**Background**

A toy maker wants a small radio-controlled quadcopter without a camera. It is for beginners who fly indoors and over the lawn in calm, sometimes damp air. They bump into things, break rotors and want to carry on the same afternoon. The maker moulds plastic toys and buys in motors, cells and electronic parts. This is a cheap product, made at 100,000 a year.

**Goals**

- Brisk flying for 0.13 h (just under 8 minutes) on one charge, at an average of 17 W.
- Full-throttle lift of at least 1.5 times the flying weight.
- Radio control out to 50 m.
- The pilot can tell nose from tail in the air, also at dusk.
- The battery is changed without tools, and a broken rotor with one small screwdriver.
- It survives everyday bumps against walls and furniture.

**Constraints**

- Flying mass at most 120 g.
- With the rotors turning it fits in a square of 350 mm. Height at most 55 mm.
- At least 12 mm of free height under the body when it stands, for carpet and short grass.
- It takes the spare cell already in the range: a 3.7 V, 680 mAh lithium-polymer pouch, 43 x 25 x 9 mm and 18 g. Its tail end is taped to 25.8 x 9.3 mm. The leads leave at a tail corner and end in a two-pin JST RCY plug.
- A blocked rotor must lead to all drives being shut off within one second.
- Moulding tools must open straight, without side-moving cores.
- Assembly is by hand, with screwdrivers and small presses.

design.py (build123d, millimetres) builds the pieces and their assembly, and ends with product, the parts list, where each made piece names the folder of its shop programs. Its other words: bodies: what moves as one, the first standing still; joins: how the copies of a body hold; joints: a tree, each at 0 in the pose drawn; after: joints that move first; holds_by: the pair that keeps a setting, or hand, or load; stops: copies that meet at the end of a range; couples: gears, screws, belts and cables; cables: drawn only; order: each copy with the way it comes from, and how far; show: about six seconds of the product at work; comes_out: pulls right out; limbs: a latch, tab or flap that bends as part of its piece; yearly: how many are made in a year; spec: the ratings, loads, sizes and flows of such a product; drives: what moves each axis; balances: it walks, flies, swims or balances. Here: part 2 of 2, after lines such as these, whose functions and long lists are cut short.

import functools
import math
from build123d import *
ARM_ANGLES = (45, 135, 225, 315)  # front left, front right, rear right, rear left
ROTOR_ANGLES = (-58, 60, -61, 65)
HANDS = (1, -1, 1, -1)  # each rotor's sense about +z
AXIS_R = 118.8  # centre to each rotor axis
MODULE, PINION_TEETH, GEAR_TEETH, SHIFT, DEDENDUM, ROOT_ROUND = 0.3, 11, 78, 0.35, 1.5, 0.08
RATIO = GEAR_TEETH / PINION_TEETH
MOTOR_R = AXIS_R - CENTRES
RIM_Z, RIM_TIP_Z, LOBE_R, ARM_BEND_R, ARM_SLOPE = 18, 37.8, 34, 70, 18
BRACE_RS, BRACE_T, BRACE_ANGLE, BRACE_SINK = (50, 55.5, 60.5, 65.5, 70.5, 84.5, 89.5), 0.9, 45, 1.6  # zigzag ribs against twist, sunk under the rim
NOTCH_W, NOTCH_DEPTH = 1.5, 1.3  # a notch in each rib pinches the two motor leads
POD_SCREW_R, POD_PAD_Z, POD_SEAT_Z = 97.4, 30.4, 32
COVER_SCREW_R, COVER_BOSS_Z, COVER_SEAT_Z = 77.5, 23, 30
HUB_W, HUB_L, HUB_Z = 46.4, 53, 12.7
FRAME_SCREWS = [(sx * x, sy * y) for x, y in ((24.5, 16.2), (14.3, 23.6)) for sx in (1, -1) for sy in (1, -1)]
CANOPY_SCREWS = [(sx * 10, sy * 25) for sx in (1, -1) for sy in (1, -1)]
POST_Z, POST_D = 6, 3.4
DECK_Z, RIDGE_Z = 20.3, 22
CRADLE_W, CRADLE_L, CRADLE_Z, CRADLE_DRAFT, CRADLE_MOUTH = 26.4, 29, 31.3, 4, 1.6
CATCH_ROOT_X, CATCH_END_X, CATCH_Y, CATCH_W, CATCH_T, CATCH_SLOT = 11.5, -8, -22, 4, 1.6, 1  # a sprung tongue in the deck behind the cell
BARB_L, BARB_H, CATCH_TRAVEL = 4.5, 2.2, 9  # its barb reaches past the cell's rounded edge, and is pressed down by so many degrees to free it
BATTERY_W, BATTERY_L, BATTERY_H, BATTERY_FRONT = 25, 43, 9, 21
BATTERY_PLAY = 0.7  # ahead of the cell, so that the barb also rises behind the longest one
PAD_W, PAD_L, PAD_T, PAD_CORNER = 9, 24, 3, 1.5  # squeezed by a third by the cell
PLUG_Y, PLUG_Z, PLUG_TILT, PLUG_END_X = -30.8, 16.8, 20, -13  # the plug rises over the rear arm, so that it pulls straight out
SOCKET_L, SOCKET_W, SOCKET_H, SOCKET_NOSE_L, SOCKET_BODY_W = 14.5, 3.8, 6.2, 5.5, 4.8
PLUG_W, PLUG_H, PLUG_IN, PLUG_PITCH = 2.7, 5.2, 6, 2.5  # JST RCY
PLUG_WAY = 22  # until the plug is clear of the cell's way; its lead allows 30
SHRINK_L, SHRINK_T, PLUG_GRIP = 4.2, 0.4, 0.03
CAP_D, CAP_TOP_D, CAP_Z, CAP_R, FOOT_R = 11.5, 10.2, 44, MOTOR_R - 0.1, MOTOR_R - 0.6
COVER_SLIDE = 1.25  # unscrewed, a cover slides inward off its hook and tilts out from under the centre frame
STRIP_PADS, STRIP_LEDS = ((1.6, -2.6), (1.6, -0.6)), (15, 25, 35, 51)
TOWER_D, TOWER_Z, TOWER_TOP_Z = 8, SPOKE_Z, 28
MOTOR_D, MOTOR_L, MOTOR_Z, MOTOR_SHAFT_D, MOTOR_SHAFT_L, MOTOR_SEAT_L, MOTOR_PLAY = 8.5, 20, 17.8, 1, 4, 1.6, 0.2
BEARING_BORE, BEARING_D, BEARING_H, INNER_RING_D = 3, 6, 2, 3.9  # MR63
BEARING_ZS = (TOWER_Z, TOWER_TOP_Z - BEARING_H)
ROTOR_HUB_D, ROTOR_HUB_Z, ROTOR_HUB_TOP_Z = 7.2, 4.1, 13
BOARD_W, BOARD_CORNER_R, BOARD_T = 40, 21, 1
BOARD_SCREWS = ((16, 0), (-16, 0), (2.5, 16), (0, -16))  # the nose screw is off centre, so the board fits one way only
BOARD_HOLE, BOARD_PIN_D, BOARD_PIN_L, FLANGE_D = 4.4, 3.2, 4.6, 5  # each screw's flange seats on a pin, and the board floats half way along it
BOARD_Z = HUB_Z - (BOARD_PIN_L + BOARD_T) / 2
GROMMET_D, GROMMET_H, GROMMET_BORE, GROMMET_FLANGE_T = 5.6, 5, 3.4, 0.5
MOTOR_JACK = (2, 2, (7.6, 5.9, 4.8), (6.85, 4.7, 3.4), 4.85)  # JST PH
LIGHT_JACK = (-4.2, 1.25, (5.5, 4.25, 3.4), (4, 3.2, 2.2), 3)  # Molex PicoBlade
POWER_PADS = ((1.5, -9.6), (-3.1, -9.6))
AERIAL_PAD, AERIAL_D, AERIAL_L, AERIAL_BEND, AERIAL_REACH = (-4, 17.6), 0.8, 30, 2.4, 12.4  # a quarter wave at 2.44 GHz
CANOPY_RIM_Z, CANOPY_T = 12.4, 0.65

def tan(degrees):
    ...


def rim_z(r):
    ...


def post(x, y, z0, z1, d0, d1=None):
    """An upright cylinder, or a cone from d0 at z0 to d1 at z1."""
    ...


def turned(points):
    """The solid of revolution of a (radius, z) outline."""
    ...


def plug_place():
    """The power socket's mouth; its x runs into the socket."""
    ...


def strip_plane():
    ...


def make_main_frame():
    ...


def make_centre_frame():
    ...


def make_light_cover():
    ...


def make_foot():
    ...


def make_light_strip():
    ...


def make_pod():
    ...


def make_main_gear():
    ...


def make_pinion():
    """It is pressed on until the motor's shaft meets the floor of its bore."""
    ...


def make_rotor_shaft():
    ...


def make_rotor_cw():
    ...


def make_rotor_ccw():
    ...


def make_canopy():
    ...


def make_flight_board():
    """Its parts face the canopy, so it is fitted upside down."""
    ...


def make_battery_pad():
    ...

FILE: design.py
# Bought parts


def make_battery():
    with BuildPart() as cell:
        Box(BATTERY_W, BATTERY_L, BATTERY_H, align=(Align.CENTER, Align.MAX, Align.MIN))
        fillet(cell.edges(), 1.6)
        with BuildPart() as taped_end:
            with Locations((0, -BATTERY_L, 0)):
                Box(BATTERY_W + 0.8, 8, BATTERY_H + 0.3, align=(Align.CENTER, Align.MIN, Align.MIN))
            fillet(taped_end.edges(), 2.4)
    return cell.part


def make_motor():
    with BuildPart() as can:
        add(post(0, 0, 0, MOTOR_L, MOTOR_D))
        chamfer(can.edges().filter_by(GeomType.CIRCLE), 0.3)
        add(post(0, 0, 0, MOTOR_L - 2, MOTOR_SHAFT_D + 0.04), mode=Mode.SUBTRACT)
    return can.part


def make_motor_shaft():
    with BuildPart() as shaft:
        add(post(0, 0, -MOTOR_SHAFT_L, MOTOR_L - 2.05, MOTOR_SHAFT_D))
    return shaft.part


def make_bearing_outer():
    """The outer ring, with the room that balls and cage take."""
    bore, cage, outside = INNER_RING_D / 2 + 0.03, 2.6, BEARING_D / 2
    with BuildPart() as ring:
        add(turned([(bore, 0.2), (cage, 0.2), (cage, 0), (outside, 0), (outside, BEARING_H), (cage, BEARING_H), (cage, BEARING_H - 0.2), (bore, BEARING_H - 0.2)]))
    return ring.part


def make_bearing_inner():
    with BuildPart() as ring:
        add(post(0, 0, 0, BEARING_H, INNER_RING_D))
        add(post(0, 0, 0, BEARING_H, BEARING_BORE), mode=Mode.SUBTRACT)
    return ring.part


def make_screw(d, length, flange=0.0):
    """Pan-head self-tapping screw with a cross recess, plain or flanged."""
    head, high = 0.94 * d, 0.83 * d
    with BuildPart() as screw:
        add(turned([(0, -length), (0.1 * d, -length), (d / 2, 0.8 * d - length), (d / 2, 0), (head, 0), (head, 0.58 * high), (0.7 * head, high), (0, high)]))
        if flange:
            add(post(0, 0, 0, 0.4, flange))
        with BuildSketch(Plane.XY.offset(high)):
            Rectangle(d, 0.25 * d)
            Rectangle(0.25 * d, d)
        extrude(amount=-0.5 * high, mode=Mode.SUBTRACT)
    return screw.part


def make_damping_ring():
    """A soft grommet: two flanges hold the board, and a thin sleeve at each end is its spring."""
    bore, waist, outside, face = GROMMET_BORE / 2, BOARD_HOLE / 2, GROMMET_D / 2, BOARD_T / 2
    half = [(waist, face), (outside, face), (outside, face + GROMMET_FLANGE_T), (waist, face + GROMMET_FLANGE_T + 0.1), (waist - 0.05, GROMMET_H / 2), (bore, GROMMET_H / 2)]
    with BuildPart() as ring:
        add(turned([*half, *((r, -z) for r, z in reversed(half))]))
    return ring.part


def header(jack):
    """A side-entry socket with a keyway. Its mouth faces +x at x = 0; it stands on z = 0."""
    _, _, size, (_, width, height), depth = jack
    with BuildPart() as socket:
        Box(*size, align=(Align.MAX, Align.CENTER, Align.MIN))
        with Locations((0, 0, size[2] / 2)):
            Box(depth, width, height, align=(Align.MAX, Align.CENTER, Align.CENTER), mode=Mode.SUBTRACT)
        with Locations((0, 0, size[2])):
            Box(depth, 1, 1, align=(Align.MAX, Align.CENTER, Align.MAX), mode=Mode.SUBTRACT)
    return socket.part


def housing(jack):
    """The plug in that socket, with its key and the ears that it is gripped by."""
    _, _, (_, across, high), (length, width, height), depth = jack
    with BuildPart() as plug:
        with Locations((-depth, 0, high / 2)):
            Box(length, width + PLUG_GRIP, height + PLUG_GRIP, align=(Align.MIN, Align.CENTER, Align.CENTER))
            Box(length, 0.9, high / 2 - 0.1, align=(Align.MIN, Align.CENTER, Align.MIN))
        with Locations((length - depth, 0, high / 2)):
            Box(0.6, across, height + PLUG_GRIP, align=(Align.MAX, Align.CENTER, Align.CENTER))
    return plug.part


def make_motor_socket():
    return header(MOTOR_JACK)


def make_motor_plug():
    return housing(MOTOR_JACK)


def make_arm_socket():
    return header(LIGHT_JACK)


def make_arm_plug():
    return housing(LIGHT_JACK)


def make_power_socket():
    with BuildPart() as socket:
        Box(SOCKET_L, SOCKET_W, SOCKET_H, align=(Align.MIN, Align.CENTER, Align.CENTER))
        with Locations((SOCKET_NOSE_L, 0, 0)):
            Box(SOCKET_L - SOCKET_NOSE_L, SOCKET_BODY_W, SOCKET_H, align=(Align.MIN, Align.CENTER, Align.CENTER))
        Box(PLUG_IN, PLUG_W - PLUG_GRIP, PLUG_H - PLUG_GRIP, align=(Align.MIN, Align.CENTER, Align.CENTER), mode=Mode.SUBTRACT)
    return socket.part


def make_battery_plug():
    with BuildPart() as plug:
        with Locations((PLUG_END_X, 0, 0)):
            Box(PLUG_IN - PLUG_END_X, PLUG_W, PLUG_H, align=(Align.MIN, Align.CENTER, Align.CENTER))
            Box(-PLUG_END_X - SHRINK_L, SOCKET_W - 0.4, PLUG_H, align=(Align.MIN, Align.CENTER, Align.CENTER))  # grip
    return plug.part


def make_aerial():
    """A stiff wire that leaves the board downward, runs forward and turns across the canopy's nose."""
    bend = AERIAL_BEND
    across = AERIAL_L - math.pi * bend - (AERIAL_REACH - bend)
    with BuildPart() as wire:
        with BuildLine():
            TangentArc((0, 0, 0), (0, bend, -bend), tangent=(0, 0, -1))
            Line((0, bend, -bend), (0, AERIAL_REACH, -bend))
            TangentArc((0, AERIAL_REACH, -bend), (bend, AERIAL_REACH + bend, -bend), tangent=(0, 1, 0))
            Line((bend, AERIAL_REACH + bend, -bend), (bend + across, AERIAL_REACH + bend, -bend))
        with BuildSketch():
            Circle(AERIAL_D / 2)
        sweep()
    return wire.part


def make_plug_sleeve():
    with BuildPart() as sleeve:
        with BuildSketch(Plane.YZ):
            RectangleRounded(PLUG_W + 2 * SHRINK_T, PLUG_H + 2 * SHRINK_T, SHRINK_T)
            Rectangle(PLUG_W - PLUG_GRIP, PLUG_H - PLUG_GRIP, mode=Mode.SUBTRACT)
        extrude(amount=-SHRINK_L)
    return sleeve.part


def on_arm(k, r=0.0, across=0.0, z=0.0):
    return Rot(0, 0, ARM_ANGLES[k]) * Pos(r, across, z)


def on_rotor(k, z=0.0):
    return Pos(on_arm(k, AXIS_R, 0, z).position) * Rot(0, 0, ROTOR_ANGLES[k])


def on_board(k, jack):
    return on_arm(k, BOARD_CORNER_R, jack[0], BOARD_Z) * FLIPPED


def on_pinion(k):
    """The pinion, turned into mesh with its gear."""
    return on_arm(k, MOTOR_R) * Rot(0, 0, 180 / PINION_TEETH + (ARM_ANGLES[k] + 180 - ROTOR_ANGLES[k]) * RATIO)


ARMS = range(4)
FLIPPED = Rot(180, 0, 0)

if __name__ == "__main__":
    pod, cover, foot, strip = make_pod(), make_light_cover(), make_foot(), make_light_strip()
    gear, pinion, shaft, motor, motor_shaft = make_main_gear(), make_pinion(), make_rotor_shaft(), make_motor(), make_motor_shaft()
    outer, inner, ring, socket, plug = make_bearing_outer(), make_bearing_inner(), make_damping_ring(), make_arm_socket(), make_arm_plug()
    long_screw, short_screw, cover_screw, canopy_screw = make_screw(1.6, 6), make_screw(1.6, 5), make_screw(1.4, 5), make_screw(1.4, 4)
    board_screw = make_screw(1.6, 5, FLANGE_D)
    motor_socket, motor_plug = make_motor_socket(), make_motor_plug()
    assembly = Compound(children=[
        Location() * make_main_frame(),  # Main frame-1
        Location() * make_centre_frame(),  # Centre frame-1
        Location() * make_canopy(),  # Canopy-1
        *[on_arm(k, AXIS_R) * pod for k in ARMS],  # Pod
        *[on_arm(k) * cover for k in (0, 1)],  # Clear cover
        *[on_arm(k) * cover for k in (2, 3)],  # Red cover
        *[on_arm(k, FOOT_R, 0, CAP_Z) * foot for k in ARMS],  # Foot
        *[on_arm(k) * strip_plane().location * strip for k in ARMS],  # Light strip
        *[on_arm(k, MOTOR_R, 0, MOTOR_Z) * motor for k in ARMS],  # Motor
        *[on_pinion(k) * Pos(0, 0, MOTOR_Z) * motor_shaft for k in ARMS],  # Motor armature
        *[on_pinion(k) * pinion for k in ARMS],  # Pinion
        *[on_rotor(k) * gear for k in ARMS],  # Main gear
        *[on_rotor(k) * shaft for k in ARMS],  # Rotor shaft
        *[on_rotor(k, z) * outer for k in ARMS for z in BEARING_ZS],  # Bearing outer ring
        *[on_rotor(k, z) * inner for k in ARMS for z in BEARING_ZS],  # Bearing inner ring
        on_rotor(0) * make_rotor_cw(),  # Black rotor CW-1
        on_rotor(1) * make_rotor_ccw(),  # Black rotor CCW-1
        on_rotor(2) * make_rotor_cw(),  # Red rotor CW-1
        on_rotor(3) * make_rotor_ccw(),  # Red rotor CCW-1
        Pos(0, 0, BOARD_Z + BOARD_T) * FLIPPED * make_flight_board(),  # Flight board-1
        Pos(*AERIAL_PAD, BOARD_Z) * make_aerial(),  # Aerial-1
        *[on_board(k, MOTOR_JACK) * motor_socket for k in ARMS],  # Motor socket
        *[on_board(k, MOTOR_JACK) * motor_plug for k in ARMS],  # Motor plug
        *[on_board(k, LIGHT_JACK) * socket for k in ARMS],  # Arm socket
        *[on_board(k, LIGHT_JACK) * plug for k in ARMS],  # Arm plug
        *[Pos(x, y, BOARD_Z + BOARD_T / 2) * ring for x, y in BOARD_SCREWS],  # Damping ring
        Pos(0, BATTERY_FRONT, DECK_Z) * make_battery(),  # Battery-1
        Pos(0, 0, CRADLE_Z - PAD_T) * make_battery_pad(),  # Battery pad-1
        plug_place() * make_power_socket(),  # Power socket-1
        plug_place() * make_battery_plug(),  # Battery plug-1
        plug_place() * make_plug_sleeve(),  # Plug sleeve-1
        *[Pos(x, y, DECK_Z) * long_screw for x, y in FRAME_SCREWS],  # Frame screw
        *[on_arm(k, POD_SCREW_R, 0, POD_SEAT_Z) * long_screw for k in ARMS],  # Pod screw
        *[on_arm(k, COVER_SCREW_R, 0, COVER_SEAT_Z) * cover_screw for k in ARMS],  # Cover screw
        *[on_rotor(k, ROTOR_HUB_Z) * FLIPPED * short_screw for k in ARMS],  # Rotor screw
        *[Pos(x, y, HUB_Z - BOARD_PIN_L) * FLIPPED * board_screw for x, y in BOARD_SCREWS],  # Board screw
        *[Pos(x, y, POST_Z - CANOPY_T) * FLIPPED * canopy_screw for x, y in CANOPY_SCREWS],  # Canopy screw
    ])

BLACK, RED = "#1c1c1f plastic", "#f5302c plastic"
MOTOR = "coreless brushed motor 8520, 3.7 V 2 A, 40000 rpm, 1 mm knurled shaft, in CW and CCW pairs"
BEARING = "ball bearing MR63 3x6x2"
ROTORS = ("Black rotor CW-1", "Black rotor CCW-1", "Red rotor CW-1", "Red rotor CCW-1")
COVERS = ("Clear cover-1", "Clear cover-2", "Red cover-1", "Red cover-2")
NUMBERS = (1, 2, 3, 4)
UP, DOWN = [0, 0, 1], [0, 0, -1]


def copies(name, count):
    return [f"{name}-{n + 1}" for n in range(count)]


def bearing(n, upper):
    return [f"Bearing {ring} ring-{2 * n - 1 + upper}" for ring in ("outer", "inner")]


def spot(k, r, across=0.0, z=0.0):
    """A point or direction of arm k, in the product's frame."""
    return [round(v, 3) for v in on_arm(k, r, across, z).position]


def lead(d, colour, way):
    return {"d": d, "finish": f"{colour} plastic", "through": [[body, list(at), list(heading)] for body, at, heading in way]}


def arm_lead(k, d, colour, way):
    return lead(d, colour, [("frame", spot(k, *at), spot(k, *heading)) for at, heading in way])


def plug_face(jack, side):
    """Where a lead leaves its plug: (r, across, z)."""
    across, pitch, socket, plug, depth = jack
    return BOARD_CORNER_R + plug[0] - depth, across + side * pitch / 2, BOARD_Z - socket[2] / 2


def motor_way(side):
    """From the plug, up through the hub's floor, round the peg and the boss, through the ribs' notches, and over the pod's screw to the motor's end."""
    start, middle, slope = plug_face(MOTOR_JACK, side), side * 0.41, (1, 0, tan(ARM_SLOPE))
    in_channel = lambda r, across: ((r, across, rim_z(r) - BRACE_SINK - NOTCH_DEPTH + 0.9), slope)
    through_ribs = lambda rs: [in_channel(r, middle) for r in (rs[0] - 1.3, *rs[1:-1], rs[-1] + 1.3)]
    return [(start, (1, 0, 0)), ((26.8, start[1] - 0.3, 11.2), (0.1, -0.15, 1)), ((30.8, 1.2 + side * 0.8, 14.9), (1, -0.15, 0.15)), ((43.3, side * 1.9, 15.9), (1, 0, 0.15)),
            *through_ribs([r for r in BRACE_RS if r < COVER_SCREW_R]), in_channel(COVER_SCREW_R, side * 1.96),
            *through_ribs([r for r in BRACE_RS if r > COVER_SCREW_R]), ((94.4, middle, 32.7), (1, 0, 0.7)), ((98.4, side * 0.6, 35.7), (1, 0, 1)),
            ((102.2, side * 1.1, 38.8), (1, 0, 0.2)), ((MOTOR_R, side * 1.1, MOTOR_Z + MOTOR_L + 0.1), (1, 0, -0.8))]


def light_way(n):
    """From the plug, under the cover's tongue, up into a plated hole at the strip's root."""
    start, pad = plug_face(LIGHT_JACK, 2 * n - 1), strip_plane().from_local_coords((*STRIP_PADS[n], 0))
    return [(start, (1, 0, 0)), ((25.6, start[1] + 1.6, 12), (0.4, 0.3, 1)), ((32, pad.Y, 16.3), (1, 0, 0.05)), ((36.6, pad.Y, 16.3), (1, 0, 0)), (tuple(pad), (1, 0, 1))]


def on_plug(x, z):
    return [round(v, 3) for v in (plug_place() * Pos(x, 0, z)).position]


PLUG_IN_WAY = [round(math.cos(math.radians(PLUG_TILT)), 4), 0, -round(math.sin(math.radians(PLUG_TILT)), 4)]
PLUG_OUT_WAY = [-v for v in PLUG_IN_WAY]


def battery_way(n):
    """From the cell's corner, in a loop over the rear arm's root, into its plug."""
    loop = ((((-22.1, -21.5, 26.7), (-1, -0.75, -0.15)), ((-24.3, -25.9, 25.8), (0, -1, -0.15)), ((-22.1, -30.4, 24.7), (1, -0.75, -0.35))),
            (((-21.6, -20.2, 24.6), (-1, -0.85, -0.1)), ((-24, -24.7, 24.2), (-0.05, -1, -0.05)), ((-21.9, -29.7, 23.1), (1, -0.85, -0.3))))[n]
    return [("battery", (-BATTERY_W / 2, BATTERY_FRONT - BATTERY_L + 1.6 + 1.6 * n, 26.4 - 1.8 * n), (-1, 0, 0)), *(("plug", *step) for step in loop),
            ("plug", on_plug(PLUG_END_X, (0.5 - n) * PLUG_PITCH), PLUG_IN_WAY)]


def power_way(n):
    """From the socket, under the hub, to the board."""
    loop = ((((18.2, -28.5, 10.1), (0.55, 1, -0.65)), ((17.9, -23.6, 7.5), (-0.65, 1, -0.45)), ((8.2, -16.2, 4.4), (-0.45, 1, -0.35)), ((3.3, -10.9, 5.4), (-1, 0.7, 0.95))),
            (((16.8, -29.1, 8.5), (0.75, 1, -0.75)), ((16.3, -21.7, 4.8), (-0.9, 1, -0.5)), ((5.6, -15.3, 3.4), (-0.65, 1, 0.2)), ((-0.4, -11.2, 4.6), (-1, 0.65, 0.65))))[n]
    return [("frame", on_plug(SOCKET_L, (0.5 - n) * PLUG_PITCH), PLUG_IN_WAY), *(("frame", *step) for step in loop), ("frame", (*POWER_PADS[n], BOARD_Z), (0, 0, 1))]


# Plus and minus leads by the motor's own sense, seen on its pinion: red and blue run clockwise, white and black anticlockwise.
# The mesh reverses it, so the arms with one pip (clockwise rotors) take the white and black motors.
MOTOR_COLOURS = {1: ("red", "blue"), -1: ("white", "black")}


def drive_steps(n):
    """One motor with its pinion, and one pod with its bearings, shaft and gear, built aside."""
    return [{"group": f"motor {n}", "steps": [{"put": [f"Motor-{n}", f"Motor armature-{n}"]}, {"put": [f"Pinion-{n}"], "from": DOWN, "travel": 8}]},
            {"group": f"shaft {n}", "steps": [{"put": [f"Rotor shaft-{n}"]}, {"put": bearing(n, 1), "from": DOWN, "travel": 20}]},
            {"group": f"drive {n}", "steps": [
                {"put": [f"Pod-{n}"]},
                {"put": bearing(n, 0), "from": DOWN, "travel": 10},
                {"put": [f"@shaft {n}"], "from": UP, "travel": 36},
                {"put": [f"Main gear-{n}"], "from": DOWN, "travel": 14}]}]


product = {
    "name": "Geared toy quadcopter",
    "yearly": 100000,
    "pieces": {
        "Main frame": {"folder": "main_frame", "material": "PA6-GF30", "finish": BLACK},
        "Centre frame": {"folder": "centre_frame", "material": "PA6", "finish": BLACK},
        "Canopy": {"folder": "canopy", "material": "PET", "finish": "#d8323c plastic", "inside": "#b9bccb plastic"},  # a printed sheet
        "Pod": {"folder": "pod", "material": "PA6-GF30", "finish": BLACK},
        "Clear cover": {"folder": "light_cover", "material": "PC", "finish": "translucent white plastic"},  # untinted, and frosted inside to spread the light
        "Red cover": {"folder": "light_cover", "material": "PC", "finish": "translucent red plastic"},
        "Foot": {"folder": "foot", "material": "TPE", "finish": "black rubber"},
        "Light strip": {"folder": "light_strip", "material": "FR4", "finish": "white plastic"},
        "Pinion": {"folder": "pinion", "material": "PA6", "finish": "white plastic"},
        "Main gear": {"folder": "main_gear", "material": "acetal (POM)", "finish": "#f4f1ea plastic"},
        "Rotor shaft": {"folder": "rotor_shaft", "material": "stainless steel 304", "finish": "stainless steel"},
        "Black rotor CW": {"folder": "rotor_cw", "material": "PP", "finish": "#26262b plastic"},
        "Black rotor CCW": {"folder": "rotor_ccw", "material": "PP", "finish": "#26262b plastic"},
        "Red rotor CW": {"folder": "rotor_cw", "material": "PP", "finish": RED},
        "Red rotor CCW": {"folder": "rotor_ccw", "material": "PP", "finish": RED},
        "Flight board": {"folder": "flight_board", "material": "FR4", "finish": "green plastic"},
        "Battery pad": {"folder": "battery_pad", "material": "foam", "finish": "black foam"},
        "Motor": {"bought": MOTOR, "material": "steel", "finish": "nickel", "grams": 4.9},
        "Motor armature": {"bought": MOTOR, "material": "steel", "finish": "steel", "grams": 0.13},
        "Bearing outer ring": {"bought": BEARING, "material": "steel", "finish": "steel", "grams": 0.15},
        "Bearing inner ring": {"bought": BEARING, "material": "steel", "finish": "steel", "grams": 0.07},
        "Battery": {"bought": "lithium-polymer pouch cell 902543, 3.7 V 680 mAh 20C, with protection board and thermistor", "finish": "#f6f5ee plastic", "grams": 18},
        "Battery plug": {"bought": "JST RCY two-pin plug on the battery's 20 AWG lead", "material": "PA6", "finish": "#e01c1c plastic", "grams": 0.3},
        "Plug sleeve": {"bought": "heat-shrink sleeve 6 x 4", "material": "PVC", "finish": "black plastic", "grams": 0.04},
        "Power socket": {"bought": "JST RCY two-pin socket with 20 AWG lead", "material": "PA6", "finish": "#e01c1c plastic", "grams": 0.4},
        "Motor socket": {"bought": "JST PH S2B-PH-K header with tinned pins, 2 A", "finish": "#efe8d4 plastic", "grams": 0.17},
        "Motor plug": {"bought": "JST PH PHR-2 plug on the motor's leads, 2 A", "material": "PA6", "finish": "white plastic", "grams": 0.12},
        "Arm socket": {"bought": "Molex PicoBlade 53048-0210 header with tinned pins", "finish": "#efe8d4 plastic", "grams": 0.08},
        "Arm plug": {"bought": "Molex PicoBlade 51021-0200 plug on the light strip's leads, 1 A", "material": "PA6", "finish": "white plastic", "grams": 0.05},
        "Aerial": {"bought": "tinned copper wire aerial, 2.4 GHz, insulated", "material": "copper", "finish": "white plastic", "grams": 0.04},
        "Damping ring": {"bought": "silicone damping grommet 3.4 x 5.6 x 5 for 1 mm boards, 20 Shore A", "material": "silicone", "finish": "black rubber"},
        "Frame screw": {"bought": "TAPPING 1.6x6"},
        "Pod screw": {"bought": "TAPPING 1.6x6"},
        "Cover screw": {"bought": "TAPPING 1.4x5"},
        "Rotor screw": {"bought": "TAPPING 1.6x5"},
        "Board screw": {"bought": "washer-head self-tapping screw 1.6 x 5, flange 5", "material": "steel", "finish": "zinc steel", "grams": 0.17,
                        "threads": [{"male": True, "d": 1.6, "pitch": -0.72, "from": [0, 0, 0], "to": [0, 0, -5]}]},
        "Canopy screw": {"bought": "TAPPING 1.4x4"},
    },
    "bodies": {
        "frame": ["Main frame-1"],
        **{f"rotor {n}": [ROTORS[n - 1], f"Main gear-{n}", f"Rotor shaft-{n}", f"Rotor screw-{n}", bearing(n, 0)[1], bearing(n, 1)[1]] for n in NUMBERS},
        **{f"armature {n}": [f"Motor armature-{n}", f"Pinion-{n}"] for n in NUMBERS},
        "battery": ["Battery-1"],
        "plug": ["Battery plug-1", "Plug sleeve-1"],
    },
    "joins": [
        *([bearing(n, upper)[0], f"Pod-{n}", "press"] for n in NUMBERS for upper in (0, 1)),
        *([bearing(n, 1)[1], f"Rotor shaft-{n}", "press"] for n in NUMBERS),
        *([f"{a}-{n}", f"{b}-{n}", "press"] for n in NUMBERS for a, b in (("Main gear", "Rotor shaft"), ("Pinion", "Motor armature"), ("Motor", "Pod"))),
        *([f"Foot-{n}", COVERS[n - 1], "snap"] for n in NUMBERS),
        *([f"{kind} socket-{n}", "Flight board-1", "solder"] for kind in ("Motor", "Arm") for n in NUMBERS),
        *([f"{kind} plug-{n}", f"{kind} socket-{n}", "press"] for kind in ("Motor", "Arm") for n in NUMBERS),  # contact friction and a detent; they unplug by hand
        *([ring, "Flight board-1", "snap"] for ring in copies("Damping ring", 4)),
        ["Aerial-1", "Flight board-1", "solder"],
        ["Battery pad-1", "Centre frame-1", "glue"],  # self-adhesive
        ["Plug sleeve-1", "Battery plug-1", "press"],  # shrunk on by heat
    ],
    "joints": [
        *({"name": f"rotor {k + 1}", "type": "hinge", "on": "frame", "moves": f"rotor {k + 1}", "at": spot(k, AXIS_R, 0, TOWER_Z), "axis": [0, 0, HANDS[k]]} for k in ARMS),
        *({"name": f"motor {k + 1}", "type": "hinge", "on": "frame", "moves": f"armature {k + 1}", "at": spot(k, MOTOR_R, 0, MOTOR_Z), "axis": [0, 0, HANDS[k]]} for k in ARMS),
        {"name": "plug", "type": "slide", "on": "frame", "moves": "plug", "at": on_plug(0, 0), "axis": PLUG_OUT_WAY, "range": [0, PLUG_WAY], "comes_out": True,
         "holds_by": ["Battery plug-1", "Power socket-1"]},
        {"name": "battery", "type": "slide", "on": "frame", "moves": "battery", "at": [0, 0, DECK_Z], "axis": [0, -1, 0], "range": [-BATTERY_PLAY, 48], "comes_out": True,
         "after": {"plug": PLUG_WAY, "cell catch": CATCH_TRAVEL}, "holds_by": ["Battery pad-1", "Battery-1"]},
    ],
    "limbs": [{"name": "cell catch", "of": "Centre frame-1", "at": [CATCH_ROOT_X, CATCH_Y, DECK_Z - CATCH_T / 2], "axis": [0, -1, 0], "range": [0, CATCH_TRAVEL],
               "box": [[CATCH_END_X - CATCH_SLOT / 2, CATCH_Y - (CATCH_W + CATCH_SLOT) / 2, RIM_Z], [CATCH_ROOT_X, CATCH_Y + (CATCH_W + CATCH_SLOT) / 2, DECK_Z + BARB_H + 0.5]]}],
    "stops": [{"joint": "battery", "at": -BATTERY_PLAY, "between": ["Battery-1", "Centre frame-1"]}, {"joint": "plug", "at": 0, "between": ["Battery plug-1", "Power socket-1"]}],
    "couples": [{"follows": f"motor {n}", "drive": f"rotor {n}", "ratio": -RATIO, "between": [f"Pinion-{n}", f"Main gear-{n}"]} for n in NUMBERS],
    # The motor gives 0.68 mN m/A above 0.25 A; through 7.09 to 1 at 85%, 2 A is 7 mN m at the rotor, which turns one way only.
    # A rotor lifts 0.26 N at 4200 rpm (3 mN m, 1 A) and 0.47 N at 5640 rpm (5.4 mN m, 1.6 A): the four lift 1.8 times the weight.
    "drives": [{"joint": f"rotor {n}", "by": [f"Motor-{n}", f"Motor armature-{n}"], "rated": 0.003, "peak": 0.006, "speed": 33800, "brake": False} for n in NUMBERS],
    "balances": True,
    # VBAT: the cell, 3.7 V, through the red plug and 20 AWG leads to J1: 3 A in hover, 4.6 A in brisk flight, 6.2 A at full throttle, 8.2 A with all four motors at their limit.
    # JST lists that plug at 3 A on thinner wire; as on all craft of this class it runs above that, in the open, with 0.2 W a contact in brisk flight.
    # Pulling it is the stop; there is no switch, and the cell's protection board is the fuse against a short.
    # +3V0: regulator U4 from VBAT, 30 mA, for controller U1, inertial sensor U2 and radio U3 with its wire aerial.
    # Motors 1 to 4: VBAT, switched by Q1 to Q4 (5 A) with diodes D1 to D4, through the 2 mm sockets J2 to J5 (2 A) and 28 AWG leads in the arms.
    # A winding has 0.53 ohm and would draw 7 A at rest. U1 reads shunts R21 to R24 in every pulse, holds each motor to 2 A by its pulse width,
    # and stops all four when one has stayed at that limit for 0.3 s, until the throttle is closed.
    # Light strips 1 to 4: VBAT, 50 mA each, switched by Q5, through the 1.25 mm sockets J6 to J9, which take no motor plug, and 32 AWG leads. The drives have no brakes or encoders.
    # The board rides on its grommets at about 290 Hz, under the motors (500 to 670 Hz) and the mesh; U2's 42 Hz filter takes out the rotors.
    "cables": [
        *(arm_lead(k, 0.8, colour, motor_way(side)) for k in ARMS for side, colour in zip((1, -1), MOTOR_COLOURS[-HANDS[k]])),
        *(arm_lead(k, 0.5, colour, light_way(n)) for k in ARMS for n, colour in enumerate(("black", "red"))),
        *(lead(1.5, colour, way(n)) for way in (battery_way, power_way) for n, colour in enumerate(("red", "black"))),
    ],
    "order": [
        *(step for n in NUMBERS for step in drive_steps(n)),
        {"group": "board", "steps": [{"put": ["Flight board-1"]}, {"put": [*copies("Motor socket", 4), *copies("Arm socket", 4), "Aerial-1"], "from": DOWN, "travel": 8},
                                     {"put": copies("Damping ring", 4), "from": DOWN, "travel": 8}]},
        {"group": "cradle", "steps": [{"put": ["Centre frame-1"]}, {"put": ["Battery pad-1"], "from": DOWN, "travel": 15}]},
        {"put": ["Main frame-1"]},
        {"put": ["@board"], "from": DOWN, "travel": 15},
        {"put": copies("Board screw", 4), "from": DOWN, "travel": 15},
        {"put": ["Power socket-1"], "from": UP, "travel": 15},  # it comes on the board's lead
        *({"put": [f"@drive {n}"], "from": DOWN, "travel": 30} for n in NUMBERS),
        {"put": copies("Pod screw", 4), "from": UP, "travel": 15},
        # With the arms still open, each motor's leads are pressed into the notches and its plug is dropped through the hub's window; the strips then shut the leads in
        *({"put": [f"@motor {n}"], "from": UP, "travel": 34} for n in NUMBERS),
        *({"put": [f"Motor plug-{k + 1}"], "path": [spot(k, MOTOR_JACK[-1] + 0.3), [0, 0, -12]]} for k in ARMS),
        {"put": copies("Light strip", 4), "from": UP, "travel": 25},
        *({"put": [f"Arm plug-{k + 1}"], "path": [spot(k, LIGHT_JACK[-1] + 0.3), [0, 0, -12]]} for k in ARMS),
        *({"put": [COVERS[k]], "path": [spot(k, -COVER_SLIDE, 0, 0.05), [0, 0, 30]]} for k in ARMS),
        {"put": copies("Cover screw", 4), "from": UP, "travel": 15},
        {"put": copies("Foot", 4), "from": UP, "travel": 8},
        {"put": ["@cradle"], "from": UP, "travel": 30},
        {"put": copies("Frame screw", 8), "from": UP, "travel": 20},
        {"put": ["Canopy-1"], "from": DOWN, "travel": 16},
        {"put": copies("Canopy screw", 4), "from": DOWN, "travel": 12},
        {"put": list(ROTORS), "from": DOWN, "travel": 14},
        {"put": copies("Rotor screw", 4), "from": DOWN, "travel": 10},
        {"put": ["Battery-1"], "from": [0, -1, 0], "travel": 65},
        {"group": "power", "steps": [{"put": ["Battery plug-1"]}, {"put": ["Plug sleeve-1"], "from": PLUG_IN_WAY, "travel": 12}]},  # these come on the cell's lead
        {"put": ["@power"], "from": PLUG_OUT_WAY, "travel": PLUG_WAY},
    ],
    "show": [
        {"light": True, "seconds": 0.5},
        {"move": {f"rotor {n}": 360 for n in NUMBERS}, "seconds": 1.5},
        {"move": {f"rotor {n}": 1440 for n in NUMBERS}, "seconds": 2, "steady": True},
        {"move": {f"rotor {k + 1}": 2520 + 360 * HANDS[k] for k in ARMS}, "seconds": 2, "steady": True},
    ],
    "spec": {"grams": 100, "volts": 3.7, "watts": 17, "run_hours": 0.13, "loads": [{"on": f"Pod-{n}", "newtons": 0.47, "way": DOWN} for n in NUMBERS]},
}
